We need a tool that an ROV tows along a mooring rope to film and measure it while the rope stays in service. The buyers are integrators who fit it out for one customer's field. The first field has sheathed polyester ropes of 160 mm, swollen to 180 mm in places by growth and repairs. Later fields will have ropes anywhere from 100 to 180 mm, and changing over on deck is fine. One pass has to show the rope all the way round and log distance along it in steps of 10 mm or finer, without hurting the sheath. The rope's ends are never free, so the tool goes on and comes off mid-length.

It works in sea water down to 1,000 m. The ROV supplies 24 V, up to 100 W, and oil at 100 bar through one valve that vents to its pressure-compensated return when power is lost. Its manipulator needs a 19 mm T bar to ISO 13628-8. The tow pull reaches 400 N. If the ROV dies, the tool must let go of the rope by itself. If the oil is trapped, a pull of 2 kN at most on a line must still free it, and we then haul it up on a wire with snatches of 2.3 kN. A 500 N bump on a camera mustn't bend anything. Keep it under 35 kg in air, and closed, with its lines off, it has to fit a basket with 1 m by 0.9 m by 0.9 m clear.

We expect to build four a year. It's a premium product: reliability comes well before price. We have a general machine shop with sheet metal and welding, and the usual outside suppliers for castings, mouldings, rubber, springs, gears, coatings, electronics and subsea connectors.

---

**What the rope and the ROV ask**

The tool must open wide enough for a 180 mm rope, close round it, stay centred on anything from 100 to 180 mm, and let go both when power is lost and when oil is trapped. The load cases are 400 N of tow, 2.3 kN of recovery snatch, 500 N on a camera and 10 MPa of sea. At four a year, no piece can carry its own mould or die.

| Choice | Taken | Alternative, and why it loses |
|---|---|---|
| Way onto the rope | Collar in two jaws, hinged at the top corner | C-frame with a fixed mouth: a mouth that admits 180 mm also lets the rope out |
| Frame | Milled acetal plates and channels | The same shapes in aluminium weigh 1.9 times as much in air and 4.4 times in water, and are harder on the sheath |
| Opening | Torsion spring | Oil both ways: no pressure, no opening |
| Release with trapped oil | Link past centre, held by an unloaded shear pin | Shear pin in the thrust line: it must carry 3.1 kN in work, so a direct pull of 2 kN can't break it |
| Cameras | Four | Three: each must see 60° round from its axis, where a 160 mm rope is viewed 78° off square; with four it is 61° |

**A square collar that opens at one corner**

Each jaw is two end plates, 25 mm thick, joined by two channel walls. The collar is 400 mm over the flats and 440 mm long, with a 216 mm square opening. Shut, the jaws leave a 51 mm gap at the mouth, too narrow for a 100 mm rope. At 50° the plates' inner corners stand about 330 mm apart.

Acetal creeps, so screw preload can't locate the frame. Dowels locate it. M8 screws into 316 barrel nuts only hold it together, at 2.5 N·m.

**Staying centred over lumps**

Four sprung roller arms at each end, 90° apart, carry the collar. Each arm is 80 mm long and pivots 136 mm from the rope's axis. Its slot lets it swing from 12° to 68° to the rope, which covers ropes from 90 to 203 mm.

Two springs of 4 mm wire press each of six rollers with 8.3 N·m / 70 mm = about 118 N on the 160 mm rope. The two lower leading arms have 3.2 mm wire, because tow and weight lift them off the rope anyway. Opposite springs alone would cancel, so a set screw in each link stops the arm 1 mm inside the rope in hand. Outward, each arm keeps its whole slot. The screws are reset on deck for each rope size.

**Shutting, letting go, and letting go again**

- *Shutting.* A 20 mm cylinder gives 10 MPa × 314 mm² = 3.1 kN. At a 52 mm lever that is 163 N·m; I rate it at 150 for friction. The opening spring takes 45 and leaves 105, against an estimated 68 N·m from the largest rope. The rod side is open to the compensated return, so depth puts no force on the piston.
- *Power lost.* The valve vents and the spring opens the jaw. It has 9.75 turns of 8.5 mm wire, wound by 108°, and still gives 24 N·m wide open, against an estimated 17 N·m of jaw weight in water.
- *Oil trapped.* The rod pushes the lever through a 40 mm trip link that lies 4° past centre on a stop. A bronze pin with two 2 mm necks keeps it there and breaks at about 2.1 kN. The line needs (2.1 kN × 15 mm + 3.1 kN × 2.8 mm) / 38 mm = 1.1 kN before friction. The link then folds and the spring opens the jaw.

A centre pin takes the cylinder's thrust from the lever to the hub once the frame has given about 0.3 mm. Until then it is loose in its bush, so the two 16 mm end pins alone set the hinge axis.

**Seeing and counting**

The cameras stand 680 mm behind the leading face on outriggers that rise at 25°, clear of the trailing rollers, which reach 526 mm. Their windows are 258 mm from the rope's axis. To cover a quarter of a 180 mm rope, each needs a view of about 37° in water.

A ninth arm carries a wheel 80 mm over its polyurethane tyre, 251 mm round. A 32-pole magnet ring and a two-channel reader give 64 edges a turn, or 3.9 mm, and need no shaft seal.

**What the sea may fill and what it may not**

Only the electronics canister is a dry housing of our own. Its thinnest wall, screw holes apart, is 4 mm at 88 mm outside: 2 × 10 × 44² / (44² − 40²) = 115 MPa. The outrigger tubes flood through two 6 mm holes each. If closed, their 37 mm flat walls, 1.5 mm thick, would see 10 × 37² / (2 × 1.5²) = 3,000 MPa.

Acetal isolates the metal groups from each other, so each group in which aluminium touches 316 has its own zinc: 18 buttons and one disc in all.

**Pieces and processes**

| Pieces | Material | Process, and what it asks |
|---|---|---|
| End plates, walls, wheel block, camera clamps and caps | Acetal | Milled; rounded pocket corners, edge holes in a jig |
| Rollers, spring bushes, spring arbor | Acetal | Turned |
| Links, lever, winding collar, hub plate, lever ear, cylinder anchor, outrigger feet | Aluminium 6061-T6 | Milled, anodised; anode seats masked |
| Measuring wheel | Aluminium 6061-T6 | Turned, groove and bore in one chucking |
| Outrigger tubes; guard | Aluminium 6063-T6; 5052-H32 | Sawn and drilled; laser-cut and bent |
| Backing plates | Aluminium 6061-T6 | Laser-cut |
| Hinge bases and ears, trip link, canister plate | Stainless 316 | Laser-cut; hinge parts welded, then reamed |
| Pins, axles, barrel nuts, canister and plug, handle, shear bush, trip spacer | Stainless 316 | Turned or cut from ground bar |
| Tow lugs | Stainless 316 | Milled |
| Springs | Stainless spring steel 301, PTFE coated | Coiled |
| Shear pin | Phosphor bronze | Turned from one certified bar |

Cameras, cylinder, rod end, connectors, encoder parts, polymer bushes, anodes and fasteners are bought; the FR4 sensor board is made to order.

**Leads, assembly and service**

Four camera leads and the sensor harness meet above the hinge and are lashed to the hub's eye, so a pull doesn't reach the plugs. The hoses run beneath them in a guard. The tow rope and the tag line end in 1 kN weak links.

Arms are pinned into the end plates first, swung inward, where their springs are nearly slack. Then come walls, outriggers, canister and jaws. The jaws are joined with the opening spring slack. A tommy bar winds it, a pawl catches it and a cross bolt locks it. Service starts by undoing that.

**Check against the brief**

| Target | Verdict |
|---|---|
| Ropes 100 to 180 mm | Met for fit, 90 to 203 mm; centring on thin ropes is to be tested. On 100 mm a roller presses with only about 60 N, the two light ones with 25 N |
| On and off mid-length | Met: the mouth opens to about 330 mm between the plates and, set for a 160 mm rope, 297 mm between the rollers |
| Swellings to 180 mm | Met for size, about 200 mm. A sharp 3 mm step may need 370 N of tow: to be tested, with larger leading rollers if drag takes it past 400 N |
| Sheath unharmed | To be tested |
| Whole rope in one pass | To be tested: the layout allows it, with cameras ordered for a view of 37° or more in water |
| Steps of 10 mm | Met: 3.9 mm; slip to be tested |
| 1,000 m | To be tested, with 115 MPa in the canister wall. The 11 mm lid sees more: 1.24 × 10 × 40² / 11² = 164 MPa before its two ports raise it. It must be worked out with them, and thickened if it yields. The depth sensor has a range of 160 bar, because one of 100 bar ends just short of that depth: 1,025 kg/m³ × 9.81 m/s² × 1,000 m = 100.6 bar. The higher range may read depth more coarsely, by 1.6 times if the error goes with the range |
| 24 V, 100 W | Met: 4 × 8 W + 1 W = 33 W |
| Lets go by itself | To be tested in water; in air the jaw opens only part way. Wide open, 24 − 17 = 7 N·m is left for friction, which has to be measured; if that is too little, the spring must be stronger |
| Release at 2 kN | To be tested: 1.1 kN worked, perhaps 1.4 with friction |
| Recovery, 2.3 kN | To be tested by a proof pull, once the load on the hub's screws and the acetal round their barrel nuts is worked out |
| Tow, 400 N | To be tested, for strength and for centring: 400 N × 90 mm on the ear's 76 × 8 mm root gives 44 MPa. The two upper leading rollers take 400 N × 225 mm / 552 mm = 163 N and part of the weight, and give way at 2 × 118 N × cos 45° = 167 N. The dip is still to be calculated; a lower towing eye would reduce it |
| 500 N on a camera | To be tested: 500 N × 326 mm gives 57 MPa in the tube; the tip may move 3.7 mm |
| 35 kg | Met on the 26 kg estimate; to be weighed |
| Basket | Met: about 820 × 750 × 750 mm |
| 19 mm T bar | Met for diameter, 19 mm; its 100 mm length and the 50 mm under it are to be compared with ISO 13628-8 |
| Cost | Not costed |

Some weak spots stay open. Both ways of letting go rely on the one opening spring; as reliability comes first, a second that opens the jaw alone must be added before release, and a larger cylinder with it, because 150 − 2 × 45 = 60 N·m is less than the 68 that the largest rope asks. Grade 301 pits in sea water once its coating is damaged, so springs are inspected and replaced between jobs; the opening springs need an alloy that resists this, such as MP35N. The tool rides about 1.5 mm low on a level rope, which the cameras' 37° allows for. The lower outriggers hold some water until the tool is tipped; they need a drain hole at the lower edge of the outer wall, by the clamp.

design.py (build123d, millimetres) builds the pieces and their assembly, and ends with product, the parts list, where each made piece names the folder of its shop programs. Its other words: bodies: what moves as one, the first standing still; joins: how the copies of a body hold; joints: a tree, each at 0 in the pose drawn; stops: copies that meet at the end of a range; loops: pins that close a linkage; springs: their two ends; cables: drawn only; order: each copy with the way it comes from, and how far; show: about six seconds of the product at work; stands: false if it is held, hung or bolted down; mounted: what a wall, door or bench holds; yearly: how many are made in a year; spec: the ratings, loads, sizes and flows of such a product; drives: what moves each axis. Part 1 of 4:

FILE: design.py
"""Subsea rope measurement tool: a hinged collar that an ROV tows along a mooring rope.

Sizes are given in the collar's frame: y along the rope from the leading face, u and v square to the
flats of the end plates. The hinge lies on the diagonal +u +v, which points up in the product.
A station is the frame of one flat: x across, y along the rope, z radial.
"""
import math
from collections import namedtuple

from build123d import *


# Standard parts
PITCH = {3: 0.5, 4: 0.7, 5: 0.8, 6: 1.0, 8: 1.25, 10: 1.5}
CLEAR = {3: 3.2, 4: 4.5, 5: 5.5, 6: 6.6, 8: 9.0, 10: 11.0}
CAP_HEAD = {3: (5.5, 2.5), 4: (7, 3), 5: (8.5, 4), 6: (10, 5), 8: (13, 6), 10: (16, 8)}  # ISO 4762: head, key
BUTTON_HEAD = {4: (7.6, 2.2, 2.5), 5: (9.5, 2.75, 3), 6: (10.5, 3.3, 4)}  # ISO 7380: head, height, key
SUNK_HEAD = 2.24  # ISO 10642: head over thread
WASHER, WASHER_T = {6: (6.4, 12), 8: (8.4, 15)}, 1.6  # ISO 7089 M6 and ISO 7092 M8: bore, outside
UNF_D, UNF_PITCH = 11.11, 1.27  # 7/16-20 UNF, of bulkhead connectors and oil ports
UNC_D, UNC_PITCH = 9.525, 1.5875  # 3/8-16 UNC, whose tap takes the pins' holes as they are
BUSH_WALL, BUSH_FLANGE_T, BUSH_PLAY = 1, 1, 0.06  # flanged polymer bushes, bore E10 in an H7 seat
END_PLAY = 0.5
BUTTON_D, BUTTON_T, BUTTON_SCREW_L = 16, 8, 16  # a zinc anode on each group of aluminium and 316 that acetal sets apart

# Rope and collar
ROPE_D, ROPE_AHEAD, ROPE_BEHIND = 160, 1150, 2000
COLLAR_R = 200  # to the outer flats
COLLAR_L = 440
FLAT_HALF = 72  # half the width of a flat, and of a wall
OPENING_R = 108
HINGE_AT = 150  # on both u and v
JAW_RANGE, JAW_CLEAR = 50, 26  # wide open; open enough for the left rollers to leave the rope
TRAVEL, OFF_ROPE = 500, ROPE_AHEAD + 2 * COLLAR_L

# End plate
PLATE_T, PLATE_CORNER_R, PLATE_EDGE = 25, 3, 1
PLATE_INSIDE_R = 15
POCKET_HALF, POCKET_TO, POCKET_R = 44, 156, 6
SCREW_ACROSS, SCREW_RADIALS = 50, (165, 186)
COUNTERBORE_D, COUNTERBORE_DEEP = 16, 10
FRAME_SCREW_L, BLOCK_SCREW_L = 40, 45  # tightened to 2.5 N m, which acetal bears for good
CORNER_HOLE_R, CORNER_HOLE_HALF = 139, 35  # the two holes in the cut corner
EDGE_SCREW_RADIALS, SHORT_SCREW_L = (151, 175.5), 20
HOLLOW_HALF, HOLLOW_RADIALS, HOLLOW_DEEP = 38, (161, 194), 20  # in the inner face, behind each wall's channel
CORNER_HOLLOW_HALF, CORNER_HOLLOW_RADIALS = 60, (154, 184)

# Dowels stand in the walls and locate plates and brackets; the screws only keep these on
DOWEL_D, DOWEL_L, DOWEL_DEEP, DOWEL_FIT = 6, 16, 10, 0.1  # tight by so much in a wall, free by as much in a blind hole
PLATE_DOWEL_ACROSS, PLATE_DOWEL_RADIAL = 63, 163
HINGE_DOWEL_Y, HINGE_DOWEL_RADIALS = 55, (163, 192)
BRACKET_DOWEL_D, BRACKET_DOWEL_L, BRACKET_DOWEL_DEEP, BRACKET_DOWEL_RADIALS = 8, 30, 20, (166, 189)

# Walls
WALL_T = COLLAR_R - POCKET_TO
WEB_T, FLANGE_T, THROAT_HALF, BAY_R = 8, 8, 36, 11
BARREL_D, BARREL_L, BARREL_PLAY, BARREL_SLOT, BARREL_SLOT_DEEP = 12, 37, 0.15, 2, 1.5
BARREL_BAND, BARREL_TIGHT = 4, 0.08  # a press fit at the slotted end
FRAME_BARREL_Y, HINGE_BARREL_Y = 42, 70
BARREL_LAND = 14  # acetal left beside a barrel nut's axis
ANCHOR_RIB, LEVER_RIB_POCKET, ANCHOR_RIB_POCKET, RIB_POCKET_REACH = (150, 248), (157, 209), (170, 228), 26
FOOT_RIBS = ((279, 289), (356, 366))  # full-depth ribs take each outrigger's moment to the flanges
WALL_CORE_D, WALL_CORE_Y = 20, 374  # beside the rear throat
THIN_WEB_T, THIN_WEB_HALF, THIN_WEB_YS = 5, 62, (64, 264)  # the mouth walls, ahead of their outriggers
CABLE_HOLE_D, TOP_CABLE_HOLE, SIDE_CABLE_HOLE = 30, (0, 118), (-44, 330)  # a camera's plug passes
GROMMET_BORE, GROMMET_D, GROMMET_LIP, GROMMET_SLIT = 13, 35, 3, 0.4
P_CLIP_BORE, P_CLIP_BAND, P_CLIP_LINER, P_CLIP_W, P_CLIP_HOLE_AT = 10, 0.8, 1.5, 12, 8  # the hole from the lead's side
LEVER_WALL_CLIP, ANCHOR_WALL_CLIP, CLIP_SCREW_L = (-56, 215), (62, 160), 12
HARNESS_CLIP, HARNESS_CLIP_BORE, WHIP_CLIP = (-43, 115), 14, (37, 284)
LEVER_WALL_BLANK, MOUTH_WALL_BLANK, BLANK_SCREW_L = (6, 227), (-61, 283), 8  # screws in spare fixing holes
RECESS_DEEP, RECESS_PLAY = 1.5, 0.2
RECESS_R = COLLAR_R - RECESS_DEEP

PIVOT_R, PIVOT_Y, PIVOT_D, PIVOT_L = 136, 14, 8, 120
PIVOT_HOLE_D, PLUG_L, PLUG_TOP, PLUG_ACCESS_D = 8.1, 9.525, FLAT_HALF - 0.5, 10
ARM_L, ARM_OUT, ARM_IN = 80, 12, 68  # the arm's angles to the rope at the ends of its slot; a swelling of 200 across passes
LINK_T, LINK_ROOT_R, LINK_TIP_R, LINK_NECK, LINK_BLEND, LINK_AXLE_HOLE = 10, 12, 11, 16, 6.5, 6.2
LINK_TAIL, LINK_TAIL_R, READER_LINK_ANODE_AT = (24, 125), 5, 42  # the anode's seat, behind the pivot: radius and angle
STOP_R, STOP_SLOT, LINK_LOBE_R, LINK_HOOK_R = 20, 8.8, 8.5, 6.5  # a second pin like the pivot crosses both links
# A set screw in each link lets the arm follow the rope in hand by ARM_FOLLOW and no further, so that opposite springs don't cancel:
# a pair of arms centres the tool with 230 N. Outward every arm keeps its whole slot.
ARM_FOLLOW = 1
STOP_SCREW_AIM, STOP_SCREW_AT, STOP_SCREW_FACE, STOP_SCREW_SUNK, STOP_SCREW_L, STOP_FACE, STOP_FACE_R = 41, 19, 32.5, 10, 25, (-6, 13), 3
ROLLER_L, ROLLER_D, ROLLER_WAIST_D, ROLLER_LAND = 62, 44, 34, 2
AXLE_D, AXLE_PLAY, AXLE_SCREW_L, ROLLER_BUSH_L, ROLLER_BUSH_FLANGE = 10, 0.1, 20, 10, 18
SPRING_WIRE, SPRING_R, SPRING_PITCH, SPRING_TURNS, SPRING_PRELOAD = 4, 12.5, 4.2, 5, 43  # a pair presses its roller with 118 N
LIGHT_WIRE, LIGHT_ARMS = 3.2, ("leading left", "leading bottom")  # 48 N: tow and weight lift these two off the rope, and they climb a step more easily
SPRING_LEG, SPRING_AIM, SPRING_HOOK_AT, SPRING_HOOK_R, SPRING_HOOK_L, SPRING_SLOT, SPRING_GAP = 27, -55, 16, 8, 4, 4.5, 0.25
SLEEVE_SEAT_D, SLEEVE_TIGHT, SLEEVE_BORE, SLEEVE_LEAD_IN = 12, 0.06, 8.2, 0.7  # the spring bush
SLEEVE_D, SLEEVE_COIL_L, SLEEVE_FLANGE_D, SLEEVE_FLANGE_T = 19.5, 27.7, 25, 1.5
LINK_IN = ROLLER_L / 2 + BUSH_FLANGE_T + END_PLAY  # to a link's inner face
ARM_DROP = PIVOT_R - (ROPE_D + ROLLER_WAIST_D) / 2
ARM_ANGLE, ARM_SET = (math.degrees(math.asin(drop / ARM_L)) for drop in (ARM_DROP, ARM_DROP + ARM_FOLLOW))

# Measuring wheel
TYRE_BORE, TYRE_CORD, TYRE_FREE_BORE = 70, 5, 68  # 251 round, as fitted
WHEEL_D, WHEEL_T, WHEEL_HUB_D = 75, 12, 20
MAGNET_D, MAGNET_BORE, MAGNET_T, GLUE_GAP = 56, 40, 5, 0.2
WHEEL_ARM_L, WHEEL_PIN_L = 95, 110
WHEEL_OUT, WHEEL_IN = 6, 62  # the wheel gives way by 29, further than the rollers let the rope come, and reaches 10 further in than they do
READER_L, READER_GAP, READER_PITCH = 38, 1, 1  # M8 x 1
READER_PLUG_D, READER_PLUG_H, READER_PLUG_ON, READER_LEAD_AT, READER_LEAD_REACH = 12, 14, 6, 10, 16
READER_COIL, READER_COIL_R, READER_COIL_PITCH, READER_COIL_TURNS = (-57, 206, 129), 17, 6, 2  # loops in the lead, for the arm's swing
READER_AT, READER_FROM = WHEEL_ARM_L - (MAGNET_D + MAGNET_BORE) / 4, WHEEL_T / 2 + MAGNET_T + READER_GAP
WHEEL_PIVOT_R = (ROPE_D + TYRE_BORE) / 2 + TYRE_CORD + ARM_DROP
WHEEL_ANGLE = math.degrees(math.asin(ARM_DROP / WHEEL_ARM_L))
BLOCK_HALF, BLOCK_L, BLOCK_FROM, BLOCK_TO, BLOCK_POCKET, BLOCK_CHANNEL_HALF = 55.5, 72, 128, 189, 40, 22
BLOCK_SCREW_Y, BLOCK_SCREW_HALF = (12, 28), 30
WHEEL_PIVOT_Y = PLATE_T + BLOCK_L - PIVOT_Y

# Canister and guard
CAN_R = CORNER_HOLE_R + CORNER_HOLE_HALF  # from the rope's axis
CAN_D, CAN_L, CAN_EDGE = 88, 68, 1.5
CAN_BORE, CAN_LID_T, CAN_LEAD_IN, CAN_ROOM_D, CAN_ROOM_FROM, CAN_ROOM_TO = 72, 11, 2, 80, 19, 56
CAN_PLATE_W, CAN_PLATE_T, CAN_PLATE_R = 92, 8, 8
CAN_PLATE_HOLE_D, CAN_LUG_W, CAN_PLATE_SCREW_L = 62, 20, 35
CAN_SCREW_PCD, CAN_SCREWS, CAN_SCREW_L, CAN_SCREW_FROM = 80, 6, 20, 0
PLUG_FLANGE_T, PLUG_SPIGOT_L, PLUG_PLAY, PLUG_FLOOR, PLUG_RECESS_D = 4, 16, 0.1, 12, 60
ORING_BORE, ORING_CORD, GROOVE_W, GROOVE_AT = 68, 2.5, 3.3, (5, 11)
BOARD_D, BOARD_T, BOARD_PCD, BOARD_HOLES, STANDOFF_L, BOARD_SCREW_L = 66, 1.6, 48, 3, 15, 6
BOARD_SOCKETS = {"J1": (-2, 21), "J2": (-19, -6)}  # harness and depth sensor
CONNECTOR_AT, SENSOR_AT, SENSOR_PITCH = (-4, 17), (-14, -9), 1  # the sensor is M10 x 1
GUARD_T, GUARD_R, GUARD_OPEN_HALF, GUARD_OPEN_FROM = 2, 2, 47, 112
GUARD_SIDE, GUARD_CHEEK = 25, 57  # depth of the rails, and of the cheeks that shut in the measuring arm's pins
GUARD_ANODE_AT = (190, -13)  # along a rail, and down from the guard's top
CAN_Y = COLLAR_L - PLATE_T

# Hinges
BASE_T, HINGE_BASE_L, HINGE_BASE_STEP = 6, 82, 54
EAR_T, EAR_ROOT_HALF, EAR_NOSE_R, EAR_Y = 8, 38, 23, 25
TAB_W, TAB_SHORT, TAB_PLAY = 24, 1, 0.2  # ears stand in slots for welding
HINGE_D, HINGE_PLAY, HINGE_BUSH_L, HINGE_BUSH_FLANGE = 16, 0.04, 9, 24
PIN_HEAD_D, PIN_HEAD_T, PIN_END = 22, 3, 3
CLIP_GROOVE, CLIP_D, CLIP_T = 12, 23, 1.3  # DIN 6799 12
HINGE_REACH = HINGE_AT - FLAT_HALF
EAR_REACH = HINGE_REACH - BASE_T
INNER_EAR_Y = EAR_Y + EAR_T + BUSH_FLANGE_T + END_PLAY
PIN_GRIP = 2 * (EAR_T + BUSH_FLANGE_T + END_PLAY)

# Tow lug, link and shackle
LUG_W, LUG_T, LUG_PAD_T, LUG_PAD, LUG_CORNER_R = 40, 8, 22, (25, 64), 4
LUG_SCREW_AT, LUG_SCREW_HALF, LUG_SCREW_L, LUG_RELIEF_R = (36, 56), 11, 30, 13
LUG_EYE_AT, LUG_EYE_D, LUG_NOSE_R = 90, 14, 15
TOW_LINK_BAR, TOW_LINK_R, TOW_LINK_L = 10, 15, 88  # on the bar's centre line
TOW_LINK_GATE, TOW_NUT_KEY, TOW_NUT_L = 12, 15, 20  # on the far side of the link
TOW_LINK_ANGLES, TOW_LINK_SHIFT = (45, 62), 1.1
SHACKLE_BAR, SHACKLE_R, SHACKLE_L, SHACKLE_EYE_D, SHACKLE_LEAN = 10, 15, 46, 21, 20

# Hub, opening spring and its arbor
HUB_Y, HUB_T, HUB_R, HUB_ROOT = 204, 12, 39, (122, 200)
HUB_EYE_AT, HUB_EYE_D, HUB_EYE_L, HUB_EYE_T, HUB_EYE_Y, HUB_LOBE_R = 58, 14, 28, 12, 218, 15  # a lug behind the hub, out of the lever's way
HUB_ANODE_AT, LEVER_EAR_ANODE_AT = (24, -10), (27, 25)
HUB_PCD, HUB_SCREWS, HUB_SCREW_L = 60, 8, 25
HUB_BOLT_HALF, BRACKET_T, BRACKET_MARGIN = 19, 10, 10
CENTRE_PIN_L = 56  # from the lever's ear through the hub into the arbor
CENTRE_SEAT_D, CENTRE_PIN_D = 15.5, 15.4  # free by 0.66 in its bush: the two end pins alone set the hinge's axis
JAW_STOP, JAW_STOP_AT, JAW_STOP_R, JAW_STOP_L, JAW_STOP_H = 53, 33, 6, 15, 12  # a rib catches the lever's ear once the cylinder is unpinned
ARBOR_D, ARBOR_L, ARBOR_FLANGE_D, ARBOR_FLANGE_T, ARBOR_BORE, ARBOR_SEAT_L = 53, 158, 74, 16, 35, 24
OPENER_WIRE, OPENER_R, OPENER_PITCH, OPENER_TURNS, OPENER_PRELOAD = 8.5, 33, 9, 9.75, 108  # 45 N m shut and 24 open
OPENER_Y, OPENER_LEG, OPENER_HOOK_R, OPENER_HOOK_L, OPENER_HOLE_D = 233, 96, 17, 15, 9
WINDER_Y, WINDER_T, WINDER_D, WINDER_FLATS, WINDER_SEAT_D, WINDER_PLAY, WINDER_BOLT_HOLE, WINDER_BOLT_L = 338, 22, 90, 75, 50, 0.3, 8.5, 90
WINDER_ANODE_AT, TOMMY_AIM, TOMMY_D, TOMMY_DEEP = (38, 155), 40, 12.2, 15  # radius and angle; for a bar of 12 x 500
CIRCLIP_GROOVE, CIRCLIP_GROOVE_W, CIRCLIP_T, CIRCLIP_BACK, CIRCLIP_LUG, CIRCLIP_GAP = 47, 2.15, 2, 5.1, 6.9, 6.3  # DIN 471 50
PAWL_D, PAWL_PITCH, PAWL_THREAD_L, PAWL_PIN, PAWL_GAP, PAWL_FACE, PAWL_NUT_T = 16, 1.5, 26, 8, 0.7, 42, 8
PAWL_CATCHES = (0, -45)  # it drops into the bolt's hole first

# Lever and cylinder
DRIVE_Y, LEVER_T, LEVER_R, LEVER_TIP_R, LEVER_CENTRE = 171, 10, 35, 12, (132, 195)
LEVER_SCREWS, LEVER_SCREW_L = ((143, 199), (117, 176)), 25
LEVER_DOWELS, LEVER_DOWEL_D, LEVER_DOWEL_L, DOWEL_RIDGES, DOWEL_PLAY = ((119, 197), (141, 177)), 8, 20, 0.08, 0.2
LEVER_EAR_T, LEVER_BOLT_HALF, LEVER_EAR_R, LEVER_NOSE_R = 15, 23, 14, 20
LEVER_ARM, LEVER_ARM_ANGLE = 60, 42
ANCHOR_X, ANCHOR_R = 24, 239  # the cylinder's rear pin
CYL_BORE, CYL_ROD, CYL_D, CYL_BAR, CYL_SWING = 20, 10, 28, 100, 3
CYL_NECK, CYL_BASE, CYL_PISTON, CYL_FRONT, CYL_EYE_R, CYL_EYE_T = 18, 14, 16, 122, 11, 12
CYL_PORTS, RESTRICTOR_D = ((28, -1), (104, 1)), 0.35  # pressure to the front, return to the rear; 2.5 s to shut
ROD_EYE_D, ROD_EYE_T, ROD_BALL_D, ROD_BALL_T, ROD_EYE_L, ROD_EYE_NECK, ROD_EYE_KEY, ROD_EYE_THREAD = 22, 9, 15.9, 12, 36, 12.5, 14, 16  # ISO 12240-4 K, M8
ROD_END_AT, ROD_THREAD_L = 24, 18  # M8; the rod end is screwed along it to set the shut jaws
CLEVIS_D, CLEVIS_HOLE_D, CLEVIS_HEAD_D, CLEVIS_HEAD_T, CLEVIS_L, CLEVIS_END, SPLIT_D = 8, 8.1, 14, 3, 35, 3.5, 2  # ISO 2341 B
# The trip link hangs from the lever's tip, and the cylinder pushes its free end. It lies just past centre on a stop, so the thrust
# passes the shear pin by. About 1.1 kN on its wire shears the pin and pulls the link over: it folds, and the jaw opens though oil is trapped.
TRIP_L, TRIP_OVER, TRIP_T, TRIP_R, TRIP_GAP, TRIP_PIN_L = 40, 4, 4, 11, 12.5, 26
TRIP_EYE, TRIP_EYE_R, TRIP_SPACER_D, TRIP_BOLT_L, TRIP_STOP_AT = (10, -26), 8, 12, 30, 18  # from the rod's pin: along the link, and toward the hinge
TRIP_BUSH_L, TRIP_BUSH_FLANGE, LEVER_HOLLOW_R, LEVER_CHIN_R = 10, 15, 14, 10
SHEAR_AT, SHEAR_D, SHEAR_HEAD_D, SHEAR_PLAY, SHEAR_NECK_D, SHEAR_NECK_W = 25, 6, 10, 0.04, 2, 1.2
SHEAR_BUSH_BORE, SHEAR_BUSH_D, SHEAR_BUSH_TIGHT, SHEAR_BUSH_L, SHEAR_BUSH_FLANGE = 6.5, 10, 0.04, 12, 13
ANCHOR_XS, ANCHOR_YS, ANCHOR_T, ANCHOR_CORNER_R = (-11, 66), (150, 266), 15, 8
ANCHOR_WINDOWS = (((-5, 12), (190, 227), 6.5), ((39, 60), (172, 227), 6.5))
CHEEK_HALF, CHEEK_T, CHEEK_GAP, CHEEK_R = 12, 8.5, 13, 2
ANCHOR_SCREWS, ANCHOR_SCREW_L = ((-2, 160), (42, 160), (-2, 238), (20, 238)), 60
BACKING_T, BACKING_MARGIN, BACKING_R = 3, (10, 7), 5
FOOT_ANODE_AT = (0, 320)
ANCHOR_BACKING, KEY_HOLE_D = ((-39, 52), (150, 335)), 12
ANODE_AT, ANODE_D, ANODE_T = (25, 208), 30, 10
HANDLE_AT, HANDLE_D, HANDLE_H, HANDLE_BAR_L = (50, 248), 19, 55, 100  # ISO 13628-8 T bar of 19 mm for a manipulator
HANDLE_BOSS, HANDLE_SEAT, HANDLE_PLAY, HANDLE_PIN_D, HANDLE_PIN_L = (30, 30), 22, 0.1, 6, 40
HANDLE_SPIGOT_D, HANDLE_SPIGOT_L, HANDLE_SHOULDER_D, HANDLE_FLAT_L, HANDLE_FLAT_DEEP = 10, 12, 17, 24, 5
HANDLE_BAR_CORE, HANDLE_STEM_CORE = (12, 34), (10, 65)  # diameter and depth
LEVER_EAR_Y = DRIVE_Y + (LEVER_T + LEVER_EAR_T) / 2
ROD_PIN = (HINGE_AT + LEVER_ARM * math.cos(math.radians(LEVER_ARM_ANGLE)), HINGE_AT + LEVER_ARM * math.sin(math.radians(LEVER_ARM_ANGLE)))
TRIP_AIM = math.degrees(math.atan2(ROD_PIN[1] + ANCHOR_X, ROD_PIN[0] - ANCHOR_R)) - TRIP_OVER
TRIP_W = TRIP_GAP + 2 * TRIP_T
CYL_SHUT, CYL_OPEN = (
    math.dist((ANCHOR_R, -ANCHOR_X), (HINGE_AT + LEVER_ARM * math.cos(a), HINGE_AT + LEVER_ARM * math.sin(a)))
    for a in (math.radians(LEVER_ARM_ANGLE), math.radians(LEVER_ARM_ANGLE - JAW_RANGE))
)
STROKE = CYL_SHUT - CYL_OPEN
CYL_FORCE = round(CYL_BAR / 10 * math.pi * CYL_BORE ** 2 / 4)

RISE = 25
COS, SIN = math.cos(math.radians(RISE)), math.sin(math.radians(RISE))
TUBE_W, TUBE_WALL, TUBE_L, TUBE_R = 40, 1.5, 260, 2
TUBE_ROOT = (354, 223)  # y and radial of the tube's axis
TONGUE_W, TONGUE_L, TONGUE_EDGE, TONGUE_CHAMFER = 36.7, 40, 1, 0.5
TONGUE_SCREW_AT, TONGUE_SCREW_L = (12, 29), 16
FLOOD_D, FLOOD_AT = 6, TONGUE_L + 4  # the sea enters and leaves the tube by its underside, just clear of each tongue
FOOT_W, FOOT_FROM, FOOT_FILLET = 42, 276, 6.5
FOOT_TOE, FOOT_TREAD, FOOT_TREAD_YS, FOOT_TOP_FROM = 204, 221, (288, 312), 328
FOOT_SCREW_YS, FOOT_SCREW_HALF = (298, 348), 12
FOOT_HOLLOW, FOOT_HOLLOW_DEEP, FOOT_CORE_D, FOOT_CORE_L, FOOT_CORE_UP = ((-16, 16), (305, 341), 6), 16, 24, 65, 3
CAMERA_Y, CAMERA_D, CAMERA_L, WINDOW_D, WINDOW_T = 680, 50, 93, 40, 3
CAMERA_BACK = TUBE_ROOT[1] + TUBE_L * SIN + TUBE_W / 2 * COS  # level with the clamp's top
CLAMP_HOLLOW, CLAMP_HOLLOW_DEEP, CLAMP_CORE_D, CLAMP_CORE_UP = ((-14, 14), (604, 634), 6), 28, 20, 5
CLAMP_WALL, CLAMP_PLAY, CLAMP_BLEND, CLAMP_SLIT = 8, 0.1, 6.5, 4
PINCH_AT, PINCH_HALF, PINCH_END, PINCH_SCREW_L = 43, 12, 51, 35
CAMERA_NOSE_L, CAMERA_PLUG_H, CAMERA_PLUG_TOP_D, CAMERA_PLUG_REACH = 8, 12, 16, 30
CAMERA_PLUG_D, CAMERA_PLUG_NECK_D = 22, 14
CAP_T, CAP_D, CAP_H, CAP_EDGE, CAP_ROOM_D, CAP_ROOM_H, CAP_SLOT = 5, 34, 24, 1.5, 23, 20.2, 13.6
CAP_SCREW_HALF, CAP_SCREW_Y, CAP_SCREW_L = 14, 644, 16
AXIS_H = (CAMERA_BACK + CAP_H + CAP_D / 2 - CAP_EDGE) / math.sqrt(2)  # the lower camera caps touch z = 0

# Leads and lines, as (u, y, v)
LEAD_D, TIE_W, TIE_T, TIES_AT = 11, 4.8, 1.3, (85, 200)
HARNESS_D, HARNESS_CORE_D, HARNESS_LAY_R = 12, 4.5, 4.8
GRIP_W, LANYARD_D, WEAK_LINK_D = 18, 4, 2.5
LANYARD = ((-172.5, 411, 123), (-175, 401, 122), (-187, 386, 114), (-201, 366, 94), (-214, 346, 68), (-217, 326, 42), (-214, 316, 23))
LANYARD_LOOP = ((-175, 401, 122), (-171, 396, 135), (-161, 395, 150), (-146, 396, 166), (-131, 402, 172), (-123, 411, 172.5))
WIRE_D, STROP_D = 6, 5
RELEASE_WIRE = ((252, DRIVE_Y, 274), (291, DRIVE_Y, 345), (316, DRIVE_Y, 391))
RECOVERY_WIRE = ((230, 234, 250), (240, 242, 274), (262, 250, 294), (322, 250, 335), (386, 250, 368))
BUNDLE = ((245, 205, 250), (295, 198, 246), (345, 168, 230), (390, 110, 205), (422, 0, 162), (434, -125, 104), (426, -230, 38), (396, -335, -65))
WRAP_D, WRAP_CORD, WRAP_CORDS, WRAP_PITCH, WRAP_FROM = 31, 7, 3, 29, 45
HOSE_D, HOSE_GUARD_D, TAPE_D, TAPE_W, TAPES_AT = 13, 31, 34, 36, (0.43, 0.91)

UP = (Align.CENTER, Align.CENTER, Align.MIN)
DOWN = (Align.CENTER, Align.CENTER, Align.MAX)

# A hole from a point on a face. kind: drill, ream or tap; a blind tapped hole is drilled three pitches deeper.
Bore = namedtuple("Bore", "at along d depth kind blind pitch", defaults=("drill", False, None))


def at(origin, z=(0, 0, 1), x=None):
    return Plane(origin, x_dir=x, z_dir=z).location


def polar(r, degrees):
    return r * math.cos(math.radians(degrees)), r * math.sin(math.radians(degrees))


def ring_of(pcd, count, start=0):
    return [polar(pcd / 2, start + 360 * k / count) for k in range(count)]


def drill(bores):
    """Cuts holes into the part that is being built."""
    for b in bores:
        with Locations(at(b.at, b.along)):
            Cylinder(b.d / 2, b.depth, align=UP, mode=Mode.SUBTRACT)
            if b.kind == "tap" and b.blind:
                pitch = b.pitch or PITCH[b.d]
                Cylinder((b.d - pitch) / 2, b.depth + 3 * pitch, align=UP, mode=Mode.SUBTRACT)


def wrapped(*discs):
    """The outline of a band drawn counter-clockwise round discs (x, y, r); r = 0 is a sharp corner."""
    lines = []
    for (x0, y0, r0), (x1, y1, r1) in zip(discs, discs[1:] + discs[:1]):
        out = math.atan2(y1 - y0, x1 - x0) - math.acos((r0 - r1) / math.hypot(x1 - x0, y1 - y0))
        lines.append([(x + r * math.cos(out), y + r * math.sin(out)) for x, y, r in ((x0, y0, r0), (x1, y1, r1))])
    with BuildSketch() as shape:
        with BuildLine():
            for (a, b), (c, _), disc in zip(lines, lines[1:] + lines[:1], discs[1:] + discs[:1]):
                line = Line(a, b)
                if disc[2]:
                    TangentArc(b, c, tangent=line % 1)
        make_face()
    return shape.sketch


def rounded(*corners):
    """A polygon through corners (x, y) or (x, y, radius)."""
    with BuildSketch() as shape:
        Polygon(*[c[:2] for c in corners], align=None)
        for x, y, r in (c for c in corners if len(c) == 3 and c[2]):
            fillet(shape.vertices().sort_by_distance((x, y, 0))[0], r)
    return shape.sketch


def panel(xs, ys, r):
    return rounded((xs[0], ys[0], r), (xs[1], ys[0], r), (xs[1], ys[1], r), (xs[0], ys[1], r))


def turned(*outline):
    """Revolves an outline of (diameter, z) into the part that is being built."""
    with BuildSketch(Plane.XZ) as section:
        Polygon(*[(d / 2, z) for d, z in outline], align=None)
    revolve(section.sketch, Axis.Z)


def socket(key, top, depth):
    with BuildSketch(Plane.XY.offset(top)) as hexagon:
        RegularPolygon(key / 2, 6, major_radius=False)
    extrude(hexagon.sketch, -depth, mode=Mode.SUBTRACT)


def coil(r, pitch, start, sweep_by, z):
    """A helix about z from the angle start, a curve a turn; it leaves its ends level, as the legs do."""
    steps, hand, rise = 16 * math.ceil(abs(sweep_by) / 360), math.copysign(90, sweep_by), pitch * abs(sweep_by) / 360
    points = [(*polar(r, start + sweep_by * k / steps), z + rise * k / steps) for k in range(steps + 1)]
    ways = [(*polar(2 * math.pi * r, start + sweep_by * k / steps + hand), pitch if 0 < k < steps else 0) for k in range(steps + 1)]
    return [Edge.make_spline(points[k:k + 17], [Vector(ways[k]).normalized(), Vector(ways[k + 16]).normalized()], scale=False) for k in range(0, steps, 16)]


def wire_along(curves, d):
    """Round wire along a run of curves."""
    with BuildPart() as wire:
        with BuildSketch(Plane(curves[0] @ 0, z_dir=curves[0] % 0)) as section:
            Circle(d / 2)
        sweep(section.sketch, Wire(curves), is_frenet=True, clean=False)
    return wire.part


# ---------------------------------------------------------------- frame

def plate_outline():
    r, f, o, p, t = COLLAR_R, FLAT_HALF, OPENING_R, POCKET_HALF, POCKET_TO
    half = [(-f, r, PLATE_CORNER_R), (f, r, PLATE_CORNER_R), (f, o, PLATE_CORNER_R), (p, o, PLATE_CORNER_R), (p, t, POCKET_R), (-p, t, POCKET_R), (-p, o, PLATE_CORNER_R)]
    return rounded(*[(-y, -x, k) for x, y, k in half], (-o, o, PLATE_INSIDE_R), *half[::-1])


def both_flats(x, y):
    return [(x, y), (-y, -x)]


def pivot_bores(face, radial, z, far):
    """The holes for an arm's pivot and stop pin, from the face x = face across the pocket to x = -far."""
    return [bore for r in (radial, radial - STOP_R) for bore in (
        Bore((face, r, z), (-1, 0, 0), PIVOT_HOLE_D, face - POCKET_HALF),
        Bore((-POCKET_HALF, r, z), (-1, 0, 0), PIVOT_HOLE_D, far - POCKET_HALF, blind=far < face))]


PLATE_SCREWS = [p for x in (-SCREW_ACROSS, SCREW_ACROSS) for r in SCREW_RADIALS for p in both_flats(x, r)]
PLATE_CORNER_HOLES = both_flats((CORNER_HOLE_HALF - CORNER_HOLE_R) / math.sqrt(2), (CORNER_HOLE_HALF + CORNER_HOLE_R) / math.sqrt(2))
PLATE_DOWEL_BORES = [Bore((*p, 0), (0, 0, 1), DOWEL_D + DOWEL_FIT, DOWEL_L - DOWEL_DEEP + 1, blind=True) for s in (1, -1) for p in both_flats(s * PLATE_DOWEL_ACROSS, PLATE_DOWEL_RADIAL)]
LEG_BORES = [
    *pivot_bores(FLAT_HALF, PIVOT_R, PLATE_T - PIVOT_Y, PIVOT_L + PLUG_L - PLUG_TOP),
    *[Bore((FLAT_HALF, r, PLATE_T - PIVOT_Y), (-1, 0, 0), UNC_D, PLUG_L + 3, "tap", True, UNC_PITCH) for r in (PIVOT_R, PIVOT_R - STOP_R)],
    *[Bore((FLAT_HALF, r, PLATE_T - PIVOT_Y), (-1, 0, 0), 6, SHORT_SCREW_L - BASE_T + 2, "tap", True) for r in EDGE_SCREW_RADIALS],
]
PLATE_EDGE_BORES = LEG_BORES + [b._replace(at=(-b.at[1], -b.at[0], b.at[2]), along=(0, 1, 0)) for b in LEG_BORES]


def plate_hollows():
    corner = Rot(0, 0, 45) * panel((-CORNER_HOLLOW_HALF, CORNER_HOLLOW_HALF), CORNER_HOLLOW_RADIALS, BAY_R)
    return [corner] + [Rot(0, 0, a) * panel((-HOLLOW_HALF, HOLLOW_HALF), HOLLOW_RADIALS, BAY_R) for a in (0, 90)]


def make_end_plate():
    """Half of an end face, with two roller pockets; the outer face is at the top."""
    with BuildPart() as plate:
        extrude(plate_outline(), PLATE_T, dir=(0, 0, 1))
        chamfer(plate.faces().sort_by(Axis.Z)[-1].edges(), PLATE_EDGE)
        with Locations(*[(x, y, PLATE_T) for x, y in PLATE_SCREWS]):
            CounterBoreHole(CLEAR[8] / 2, COUNTERBORE_D / 2, COUNTERBORE_DEEP)
        with Locations(*PLATE_CORNER_HOLES):
            Hole(CLEAR[8] / 2)
        for hollow in plate_hollows():
            extrude(hollow, HOLLOW_DEEP, dir=(0, 0, 1), mode=Mode.SUBTRACT)
        drill(PLATE_EDGE_BORES + PLATE_DOWEL_BORES)
    return plate.part


def along_tube(s, up=0):
    """y and radial of a point s along an outrigger's axis and up from it."""
    return TUBE_ROOT[0] + s * COS - up * SIN, TUBE_ROOT[1] + s * SIN + up * COS


FOOT_HEEL = (RECESS_R - TUBE_ROOT[1]) / COS  # where the tube's shoulder meets the wall
FOOT_TO = along_tube(0, FOOT_HEEL)[0]
FOOT_SCREWS = [(x, y) for x in (-FOOT_SCREW_HALF, FOOT_SCREW_HALF) for y in FOOT_SCREW_YS]
LEVER_BARREL_YS = (LEVER_EAR_Y - LEVER_BOLT_HALF, LEVER_EAR_Y + LEVER_BOLT_HALF)
HUB_BARREL_YS = (HUB_Y - HUB_BOLT_HALF, HUB_Y + HUB_BOLT_HALF)
HINGE_BARREL_YS = (HINGE_BARREL_Y, COLLAR_L - HINGE_BARREL_Y)
FRAME_BARRELS = [(x, y) for x in (-SCREW_ACROSS, SCREW_ACROSS) for y in (FRAME_BARREL_Y, COLLAR_L - FRAME_BARREL_Y)]

# side: where the hinge lies; rib: where the wall is solid but for one pocket; brackets: the barrel nuts that hold brackets;
# middle: where the middle bracket stands; taps: threads through the web.
Wall = namedtuple("Wall", "side rib pocket brackets middle holes side_bores recesses clips taps")
FOOT_RECESS = ((-FOOT_W / 2 - RECESS_PLAY, FOOT_W / 2 + RECESS_PLAY), (FOOT_FROM - 4, FOOT_TO + 4), 4)
FOOT_HOLES = [(p, CLEAR[6]) for p in FOOT_SCREWS] + [(FOOT_ANODE_AT, CLEAR[4])]
MOUTH_WALL = Wall(0, None, None, (), None, FOOT_HOLES + [(SIDE_CABLE_HOLE, CABLE_HOLE_D)], [], [FOOT_RECESS], [], [(MOUTH_WALL_BLANK, 6)])
LEVER_WALL = Wall(
    1, (LEVER_BARREL_YS[0] - BARREL_LAND, LEVER_BARREL_YS[1] + BARREL_LAND), LEVER_RIB_POCKET, HINGE_BARREL_YS + LEVER_BARREL_YS, LEVER_EAR_Y,
    FOOT_HOLES + [(TOP_CABLE_HOLE, CABLE_HOLE_D)],
    [Bore((FLAT_HALF, OPENER_Y, HINGE_AT + OPENER_R), (-1, 0, 0), OPENER_HOLE_D, FLANGE_T + 2)], [FOOT_RECESS], [LEVER_WALL_CLIP], [(LEVER_WALL_BLANK, 6), (HARNESS_CLIP, 5), (WHIP_CLIP, 5)])
ANCHOR_WALL = Wall(
    -1, ANCHOR_RIB, ANCHOR_RIB_POCKET, HINGE_BARREL_YS + HUB_BARREL_YS, HUB_Y,
    FOOT_HOLES + [(p, CLEAR[8]) for p in ANCHOR_SCREWS], [],
    [FOOT_RECESS, (*[(a - RECESS_PLAY, b + RECESS_PLAY) for a, b in (ANCHOR_XS, ANCHOR_YS)], ANCHOR_CORNER_R)], [ANCHOR_WALL_CLIP], [])


def wall_bays(wall):
    """The channel's outlines: a throat that runs out past each end, and bays between the ribs."""
    wide, narrow, run_out = FLAT_HALF - FLANGE_T, THROAT_HALF, 2 * BAY_R
    (toe, behind_toe), (heel, behind_heel) = FOOT_RIBS
    sides = []
    for s in (1, -1):
        step = (HINGE_BARREL_Y if s == wall.side else FRAME_BARREL_Y + 4) + BARREL_LAND
        sides.append([(s * narrow, PLATE_T - run_out), (s * narrow, step, 4), (s * wide, step, BAY_R), (s * wide, wall.rib[0] if wall.rib else toe, BAY_R)])
    bays = [rounded(*sides[0], *sides[1][::-1]), panel((-wide, wide), (behind_toe, heel), BAY_R), panel((-narrow, narrow), (behind_heel, CAN_Y + run_out), BAY_R)]
    if wall.rib:
        bays += [panel(sorted((wall.side * RIB_POCKET_REACH, -wall.side * wide)), wall.pocket, BAY_R), panel((-wide, wide), (wall.rib[1], toe), BAY_R)]
    return bays


def thin_web():
    return panel((-THIN_WEB_HALF, THIN_WEB_HALF), THIN_WEB_YS, BAY_R)


def wall_cores(wall):
    return [Bore((s * SCREW_ACROSS, WALL_CORE_Y, POCKET_TO), (0, 0, 1), WALL_CORE_D, WALL_T - WEB_T, blind=True) for s in (1, -1) if s != wall.side]


def clip_bores(wall):
    return [Bore((*p, POCKET_TO), (0, 0, 1), 5, CLIP_SCREW_L, "tap", True) for p in wall.clips]


def web_taps(wall):
    in_rib = lambda y: FOOT_RIBS[0][0] < y < FOOT_RIBS[0][1]
    return [Bore((x, y, COLLAR_R), (0, 0, -1), d, CLIP_SCREW_L if in_rib(y) else WEB_T, "tap", in_rib(y)) for (x, y), d in wall.taps]


def wall_dowels(wall):
    """The seats of the dowels in a wall's ends and hinge side."""
    seats = [Bore((s * PLATE_DOWEL_ACROSS, y, PLATE_DOWEL_RADIAL), (0, way, 0), DOWEL_D - DOWEL_FIT, DOWEL_DEEP, blind=True) for y, way in ((PLATE_T, 1), (CAN_Y, -1)) for s in (1, -1)]
    if wall.side:
        x, along = wall.side * FLAT_HALF, (-wall.side, 0, 0)
        seats += [Bore((x, y, r), along, DOWEL_D - DOWEL_FIT, DOWEL_DEEP, blind=True) for y in (HINGE_DOWEL_Y, COLLAR_L - HINGE_DOWEL_Y) for r in HINGE_DOWEL_RADIALS]
        seats += [Bore((x, wall.middle, r), along, BRACKET_DOWEL_D - DOWEL_FIT, BRACKET_DOWEL_DEEP, blind=True) for r in BRACKET_DOWEL_RADIALS]
    return seats


def wall_barrels(wall):
    return FRAME_BARRELS + [(wall.side * SCREW_ACROSS, y) for y in wall.brackets]


def wall_bores(wall):
    """The holes in a wall's ends and hinge side."""
    reach = COUNTERBORE_DEEP + FRAME_SCREW_L - PLATE_T
    ends = [Bore((x, y, r), (0, way, 0), CLEAR[8], reach, blind=True) for y, way in ((PLATE_T, 1), (CAN_Y, -1)) for x in (-SCREW_ACROSS, SCREW_ACROSS) for r in SCREW_RADIALS]
    depth = lambda y: FRAME_SCREW_L - BASE_T + END_PLAY if y > FOOT_RIBS[1][1] else FRAME_SCREW_L  # the rear ones end short of the throat's corner
    side = [Bore((wall.side * FLAT_HALF, y, r), (-wall.side, 0, 0), CLEAR[8], depth(y), blind=True) for y in wall.brackets for r in SCREW_RADIALS]
    return ends + side + wall.side_bores + wall_dowels(wall)


def wall_of(wall):
    """A channel between the end plates, in its station's frame."""
    with BuildPart() as part:
        with Locations((0, COLLAR_L / 2, POCKET_TO)):
            Box(2 * FLAT_HALF, COLLAR_L - 2 * PLATE_T, WALL_T, align=UP)
        chamfer(part.faces().sort_by(Axis.Z)[-1].edges().filter_by(Axis.Y), PLATE_EDGE)
        for bay in wall_bays(wall):
            extrude(Pos(Z=POCKET_TO) * bay, WALL_T - WEB_T, dir=(0, 0, 1), mode=Mode.SUBTRACT)
        if not wall.rib:
            extrude(Pos(Z=POCKET_TO) * thin_web(), WALL_T - THIN_WEB_T, dir=(0, 0, 1), mode=Mode.SUBTRACT)
        for recess in wall.recesses:
            extrude(Pos(Z=COLLAR_R) * panel(*recess), RECESS_DEEP, dir=(0, 0, -1), mode=Mode.SUBTRACT)
        drill(Bore((*p, POCKET_TO), (0, 0, 1), BARREL_D, BARREL_L) for p in wall_barrels(wall))
        drill(Bore((*p, POCKET_TO), (0, 0, 1), d, WALL_T) for p, d in wall.holes)
        drill(wall_bores(wall) + wall_cores(wall) + clip_bores(wall) + web_taps(wall))
    return part.part


def make_mouth_wall():
    return wall_of(MOUTH_WALL)


def make_lever_wall():
    return wall_of(LEVER_WALL)


def make_anchor_wall():
    return wall_of(ANCHOR_WALL)


BARREL_BORES = [Bore((0, -BARREL_D / 2, r - POCKET_TO), (0, 1, 0), 8, BARREL_D, "tap") for r in SCREW_RADIALS]


def make_barrel_nut():
    """Takes a pair of frame screws; the slot shows how its threads lie, and the band keeps them so."""
    body, band = BARREL_D - BARREL_PLAY, BARREL_D + BARREL_TIGHT
    with BuildPart() as nut:
        turned((0, 0), (band - 1, 0), (band, 0.5), (band, BARREL_BAND), (body, BARREL_BAND + 0.5), (body, BARREL_L - 0.5), (body - 1, BARREL_L), (0, BARREL_L))
        Box(BARREL_SLOT, 2 * BARREL_D, BARREL_SLOT_DEEP, align=UP, mode=Mode.SUBTRACT)
        drill(BARREL_BORES)
    return nut.part


# ---------------------------------------------------------------- roller arms

def on_spring_arm(s):
    """A point s along the tangent on which a spring leaves its coil for the link."""
    return Vector(polar(SPRING_R, SPRING_AIM + 90)) + Vector(polar(s, SPRING_AIM))


def on_stop_screw(along, off=0):
    """A point along the stop screw's axis, toward its socket; the axis is a chord of the slot."""
    return Vector(polar(STOP_SCREW_AT + off, STOP_SCREW_AIM)) + Vector(polar(along, STOP_SCREW_AIM - 90))


SPRING_HOOK, STOP_SCREW_WAY = on_spring_arm(SPRING_HOOK_AT), Vector(polar(1, STOP_SCREW_AIM - 90))
HOOK_SLOT_ENDS = (on_spring_arm(SPRING_HOOK_AT - SPRING_HOOK_R + 1), SPRING_HOOK)
READER_HOOK_ENDS = [p.rotate(Axis.Z, ARM_ANGLE - WHEEL_ANGLE) for p in HOOK_SLOT_ENDS]  # the wheel's arm lies flatter, and its spring sits as a roller's does
LINK_BORES, READER_LINK_BORES = (
    [Bore((0, 0, LINK_T), (0, 0, -1), SLEEVE_SEAT_D, LINK_T, "ream"), Bore((length, 0, LINK_T), (0, 0, -1), LINK_AXLE_HOLE, LINK_T)] for length in (ARM_L, WHEEL_ARM_L))
LINK_ANODE_BORE, READER_ANODE_BORE = (Bore((*p, LINK_T), (0, 0, -1), 4, LINK_T, "tap") for p in (polar(*LINK_TAIL), (READER_LINK_ANODE_AT, 0)))
STOP_MOUTH = tuple(on_stop_screw(STOP_SCREW_FACE) + (0, 0, LINK_T / 2))
STOP_BORES = [Bore(STOP_MOUTH, tuple(-STOP_SCREW_WAY), CLEAR[5], STOP_SCREW_SUNK, blind=True), Bore(STOP_MOUTH, tuple(-STOP_SCREW_WAY), 5, STOP_SCREW_FACE - LINK_LOBE_R, "tap")]
READER_BORE = Bore((READER_AT, 0, LINK_T), (0, 0, -1), 8, LINK_T, "tap", pitch=READER_PITCH)
LINK_LOBE = [
    *[(*tuple(on_stop_screw(STOP_SCREW_FACE - STOP_FACE_R, off))[:2], STOP_FACE_R) for off in (STOP_FACE[0] + STOP_FACE_R, STOP_FACE[1] - STOP_FACE_R)],
    *[(*polar(STOP_R, 90 - a), LINK_LOBE_R) for a in ((ARM_IN + ARM_OUT) / 2, ARM_OUT)],
    (*polar(*LINK_TAIL), LINK_TAIL_R),
]
READER_LOBE = [(SPRING_HOOK.X, SPRING_HOOK.Y, LINK_HOOK_R), *[(*polar(STOP_R, 90 - a), LINK_LOBE_R) for a in (ARM_IN, (ARM_IN + WHEEL_OUT) / 2, WHEEL_OUT)]]

# angle: to the rope, as it lies on it; out and inward: at the ends of the stop's slot; hook: the ends of the spring's slot.
Arm = namedtuple("Arm", "length angle out inward lobe hook")
ROLLER_ARM = Arm(ARM_L, ARM_ANGLE, ARM_OUT, ARM_IN, LINK_LOBE, HOOK_SLOT_ENDS)
WHEEL_ARM = Arm(WHEEL_ARM_L, WHEEL_ANGLE, WHEEL_OUT, WHEEL_IN, READER_LOBE, READER_HOOK_ENDS)


def link_outline(arm):
    """A neck between the tip and a lobe round pivot, hook and slot."""
    lobe = wrapped((0, 0, LINK_ROOT_R), *arm.lobe)
    with BuildSketch() as shape:
        add(lobe)
        Rectangle(arm.length, LINK_NECK, align=(Align.MIN, Align.CENTER))
        with Locations((arm.length, 0)):
            Circle(LINK_TIP_R)
        fillet([v for v in shape.vertices() if abs(abs(v.Y) - LINK_NECK / 2) < 1e-4], LINK_BLEND)
    return shape.sketch


def hook_slot(arm):
    return wrapped(*[(p.X, p.Y, SPRING_SLOT / 2) for p in arm.hook])


def link_slot(arm):
    """The stop pin meets one end when the arm is in, the other when it is out."""
    play = math.degrees((STOP_SLOT - PIVOT_D) / 2 / STOP_R)
    with BuildSketch() as slot:
        SlotArc(Edge.make_circle(STOP_R, start_angle=90 - arm.inward + play, end_angle=90 - arm.out - play), STOP_SLOT)
    return slot.sketch


def link_of(arm, bores):
    with BuildPart() as link:
        extrude(link_outline(arm), LINK_T, dir=(0, 0, 1))
        extrude(link_slot(arm), LINK_T, dir=(0, 0, 1), mode=Mode.SUBTRACT)
        extrude(hook_slot(arm), LINK_T, dir=(0, 0, 1), mode=Mode.SUBTRACT)
        drill(bores)
    return link.part


def make_link():
    return link_of(ROLLER_ARM, [*LINK_BORES, LINK_ANODE_BORE, *STOP_BORES])

def make_reader_link():
    return link_of(WHEEL_ARM, [*READER_LINK_BORES, READER_ANODE_BORE, READER_BORE])


SEAT_D = AXLE_D + 2 * BUSH_WALL


def make_roller():
    half, waist = ROLLER_L / 2, ROLLER_L / 2 - ROLLER_LAND
    with BuildPart() as roller:
        with BuildSketch(Plane.XZ):
            with BuildLine():
                Polyline((ROLLER_D / 2, -waist), (ROLLER_D / 2, -half), (SEAT_D / 2, -half), (SEAT_D / 2, half), (ROLLER_D / 2, half), (ROLLER_D / 2, waist))
                ThreePointArc((ROLLER_D / 2, waist), (ROLLER_WAIST_D / 2, 0), (ROLLER_D / 2, -waist))
            make_face()
        revolve(axis=Axis.Z)
        for face in roller.faces().filter_by(GeomType.PLANE):
            chamfer(roller.edges().sort_by_distance(face.outer_wire() @ 0)[0], 1)
    return roller.part


AXLE_BORES = [Bore((0, 0, s * LINK_IN), (0, 0, -s), 6, AXLE_SCREW_L - LINK_T + 2, "tap", True) for s in (1, -1)]


def make_axle():
    with BuildPart() as axle:
        Cylinder((AXLE_D - AXLE_PLAY) / 2, 2 * LINK_IN)
        chamfer(axle.edges().filter_by(GeomType.CIRCLE), 0.4)
        drill(AXLE_BORES)
    return axle.part


PULL_BORE = Bore((0, 0, 0), (0, 0, -1), 4, 8, "tap", True)


def pin_of(length):
    """An arm's pivot or stop; it is drawn out by the thread in its end, at z = 0."""
    with BuildPart() as pin:
        Cylinder(PIVOT_D / 2, length, align=DOWN)
        chamfer(pin.edges().filter_by(GeomType.CIRCLE), 0.8)
        drill([PULL_BORE])
    return pin.part


def make_arm_pin():
    return pin_of(PIVOT_L)


def make_wheel_pin():
    return pin_of(WHEEL_PIN_L)


def make_spring_bush():
    """The link's bearing and the spring's arbor: pressed into the link below z = 0, it keeps the spring on."""
    seat, low, high, mouth = SLEEVE_SEAT_D + SLEEVE_TIGHT, -LINK_T - BUSH_FLANGE_T, SLEEVE_COIL_L + SLEEVE_FLANGE_T, SLEEVE_BORE + 2 * SLEEVE_LEAD_IN
    with BuildPart() as bush:
        turned((mouth, low), (seat - 0.6, low), (seat, low + 0.8), (seat, 0), (SLEEVE_D, 0), (SLEEVE_D, SLEEVE_COIL_L), (SLEEVE_FLANGE_D, SLEEVE_COIL_L), (SLEEVE_FLANGE_D, high),
               (mouth, high), (SLEEVE_BORE, high - SLEEVE_LEAD_IN), (SLEEVE_BORE, low + SLEEVE_LEAD_IN))
    return bush.part


# An arm's spring, in the link's frame: one leg bears on the pocket's edge, the other hooks into the link.
EDGE_AHEAD, EDGE_OUT = PIVOT_Y - PLATE_EDGE, POCKET_TO - PIVOT_R
Winding = namedtuple("Winding", "heading wrap start end")


def winding_of(wire):
    heading = 90 - ARM_ANGLE + math.degrees(math.atan2(EDGE_AHEAD, EDGE_OUT) + math.asin((SPRING_R + wire / 2) / math.hypot(EDGE_AHEAD, EDGE_OUT)))
    wrap, end = heading - SPRING_AIM + 360 * SPRING_TURNS, LINK_IN - wire / 2 - SPRING_GAP
    return Winding(heading, wrap, end - SPRING_PITCH * wrap / 360, end)


def spring_tips(hand, wire):
    w = winding_of(wire)
    start = Vector(*polar(SPRING_R, w.heading + 90), hand * w.start)
    return start - Vector(*polar(SPRING_LEG, w.heading), 0), SPRING_HOOK + (0, 0, hand * (w.end + SPRING_HOOK_R + SPRING_HOOK_L))


def arm_spring(hand, wire):
    w, (foot, tip) = winding_of(wire), spring_tips(hand, wire)
    turns = coil(SPRING_R, hand * SPRING_PITCH, w.heading + 90, -w.wrap, hand * w.start)
    arm = Edge.make_line(turns[-1] @ 1, turns[-1] @ 1 + Vector(polar(SPRING_HOOK_AT - SPRING_HOOK_R, SPRING_AIM)))
    hook = Edge.make_tangent_arc(arm @ 1, arm % 1, SPRING_HOOK + (0, 0, hand * (w.end + SPRING_HOOK_R)))
    return wire_along([Edge.make_line(foot, turns[0] @ 0), *turns, arm, hook, Edge.make_line(hook @ 1, tip)], wire)


def make_left_arm_spring():
    return arm_spring(1, SPRING_WIRE)


def make_right_arm_spring():
    return arm_spring(-1, SPRING_WIRE)


def make_left_light_spring():
    return arm_spring(1, LIGHT_WIRE)


def make_right_light_spring():
    return arm_spring(-1, LIGHT_WIRE)


# ---------------------------------------------------------------- measuring wheel, canister and guard

MAGNET_SEAT_D = MAGNET_BORE - GLUE_GAP


def make_measuring_wheel():
    half, step = ROLLER_L / 2, WHEEL_T / 2 + MAGNET_T
    with BuildPart() as wheel:
        turned((SEAT_D, -half), (WHEEL_HUB_D, -half), (WHEEL_HUB_D, -WHEEL_T / 2), (WHEEL_D, -WHEEL_T / 2), (WHEEL_D, WHEEL_T / 2), (MAGNET_SEAT_D, WHEEL_T / 2),
               (MAGNET_SEAT_D, step), (WHEEL_HUB_D, step), (WHEEL_HUB_D, half), (SEAT_D, half))
        Torus((TYRE_BORE + TYRE_CORD) / 2, TYRE_CORD / 2, mode=Mode.SUBTRACT)  # the tyre's groove
    return wheel.part


def block_pocket(half=POCKET_HALF):
    out = WHEEL_PIVOT_R + EDGE_OUT
    return rounded((half, BLOCK_FROM - 20), (half, out, POCKET_R), (-half, out, POCKET_R), (-half, BLOCK_FROM - 20))


BLOCK_SCREWS = [(x, z) for x in (-BLOCK_SCREW_HALF, BLOCK_SCREW_HALF) for z in BLOCK_SCREW_Y]
GUARD_SCREW_L = 10
BLOCK_BORES = [
    *pivot_bores(BLOCK_HALF, WHEEL_PIVOT_R, BLOCK_L - PIVOT_Y, BLOCK_HALF),
    *[Bore((x, BLOCK_TO, z), (0, -1, 0), 4, GUARD_SCREW_L, "tap", True) for x, z in BLOCK_SCREWS],
    *[Bore((x, CORNER_HOLE_R, 0), (0, 0, 1), 8, BLOCK_SCREW_L - PLATE_T + 1, "tap", True) for x in (-CORNER_HOLE_HALF, CORNER_HOLE_HALF)],
]


def block_outline():
    return panel((-BLOCK_HALF, BLOCK_HALF), (BLOCK_FROM, BLOCK_TO), PLATE_CORNER_R)


def make_wheel_block():
    """Fills the left jaw's corner behind the leading plate, and carries the measuring arm. x across, y radial."""
    with BuildPart() as block:
        extrude(block_outline(), BLOCK_L, dir=(0, 0, 1))
        extrude(Pos(Z=BLOCK_L) * block_pocket(), BLOCK_POCKET, dir=(0, 0, -1), mode=Mode.SUBTRACT)
        rim = block.faces().sort_by(Axis.Z)[-1].edges()
        chamfer([e for e in rim if abs(e.center().X) <= POCKET_HALF and BLOCK_FROM < e.center().Y < BLOCK_TO], PLATE_EDGE)
        extrude(block_pocket(BLOCK_CHANNEL_HALF), BLOCK_L - BLOCK_POCKET, dir=(0, 0, 1), mode=Mode.SUBTRACT)
        drill(BLOCK_BORES)
    return block.part


# The guard, flat on its underside at z = 0: x across, y from the leading plate.
GUARD_L = CAN_Y - PLATE_T - 1
GUARD_SIDE_HOLE = (CAN_Y - PLATE_T - CAN_PLATE_T / 2, CAN_R - BLOCK_TO)


def guard_opening():
    return rounded((GUARD_OPEN_HALF, GUARD_OPEN_FROM - PLATE_T, GUARD_OPEN_HALF - 1), (GUARD_OPEN_HALF, 2 * GUARD_L), (-GUARD_OPEN_HALF, 2 * GUARD_L), (-GUARD_OPEN_HALF, GUARD_OPEN_FROM - PLATE_T, GUARD_OPEN_HALF - 1))


def guard_side(top):
    """Corners of one rail, along y and down from the guard's top."""
    y, z, r = GUARD_SIDE_HOLE[0], GUARD_SIDE_HOLE[1] - GUARD_T, CLEAR[4] / 2
    fork = [(GUARD_L, z - r), (y - 3, z - r, 2), (y - 3, z + r, 2), (GUARD_L, z + r)]  # open, for the lengths' tolerance
    return [(1, top), (1, -GUARD_CHEEK, 4), (BLOCK_L, -GUARD_CHEEK, 4), (BLOCK_L, -GUARD_SIDE, 4), (GUARD_L, -GUARD_SIDE, 2), *fork, (GUARD_L, top)]


def make_guard():
    """Two rails from the wheel block to the canister's plate; they keep lines off the plug."""
    with BuildPart() as guard:
        with BuildSketch(Plane.XZ) as section:
            with Locations((0, GUARD_T)):
                RectangleRounded(2 * (BLOCK_HALF + GUARD_T), 4 * GUARD_CHEEK, GUARD_R + GUARD_T, align=(Align.CENTER, Align.MAX))
            RectangleRounded(2 * BLOCK_HALF, 4 * GUARD_CHEEK, GUARD_R, align=(Align.CENTER, Align.MAX), mode=Mode.SUBTRACT)
        extrude(section.sketch, -2 * GUARD_L)
        extrude(Plane.YZ * Pos(Y=GUARD_T) * rounded(*guard_side(1)), 2 * BLOCK_HALF, both=True, mode=Mode.INTERSECT)
        extrude(guard_opening(), GUARD_T, dir=(0, 0, 1), mode=Mode.SUBTRACT)
        drill(Bore((x, y, 0), (0, 0, 1), CLEAR[4], GUARD_T) for x, y in BLOCK_SCREWS)
        drill(Bore((s * BLOCK_HALF, GUARD_ANODE_AT[0], GUARD_ANODE_AT[1] + GUARD_T), (s, 0, 0), CLEAR[4], GUARD_T) for s in (1, -1))
    return guard.part


CAN_SCREWS_AT = ring_of(CAN_SCREW_PCD, CAN_SCREWS, CAN_SCREW_FROM)
CAN_PLATE_HOLES = [(CORNER_HOLE_HALF, s * CORNER_HOLE_HALF) for s in (1, -1)]
CAN_PLATE_BORES = [
    *[Bore((-CORNER_HOLE_HALF, s * CORNER_HOLE_HALF, 0), (0, 0, 1), 8, CAN_PLATE_T, "tap") for s in (1, -1)],
    *[Bore((0, s * BLOCK_HALF, CAN_PLATE_T / 2), (0, -s, 0), 4, GUARD_SCREW_L - GUARD_T + 1.5, "tap", True) for s in (1, -1)],
]


def can_plate_outline():
    w, lug = CAN_PLATE_W / 2, CAN_LUG_W / 2
    half = [(w, w, CAN_PLATE_R), (lug, w, 2), (lug, BLOCK_HALF, 2), (-lug, BLOCK_HALF, 2), (-lug, w, 2), (-w, w, CAN_PLATE_R)]
    return rounded(*half, *[(-x, -y, r) for x, y, r in half])
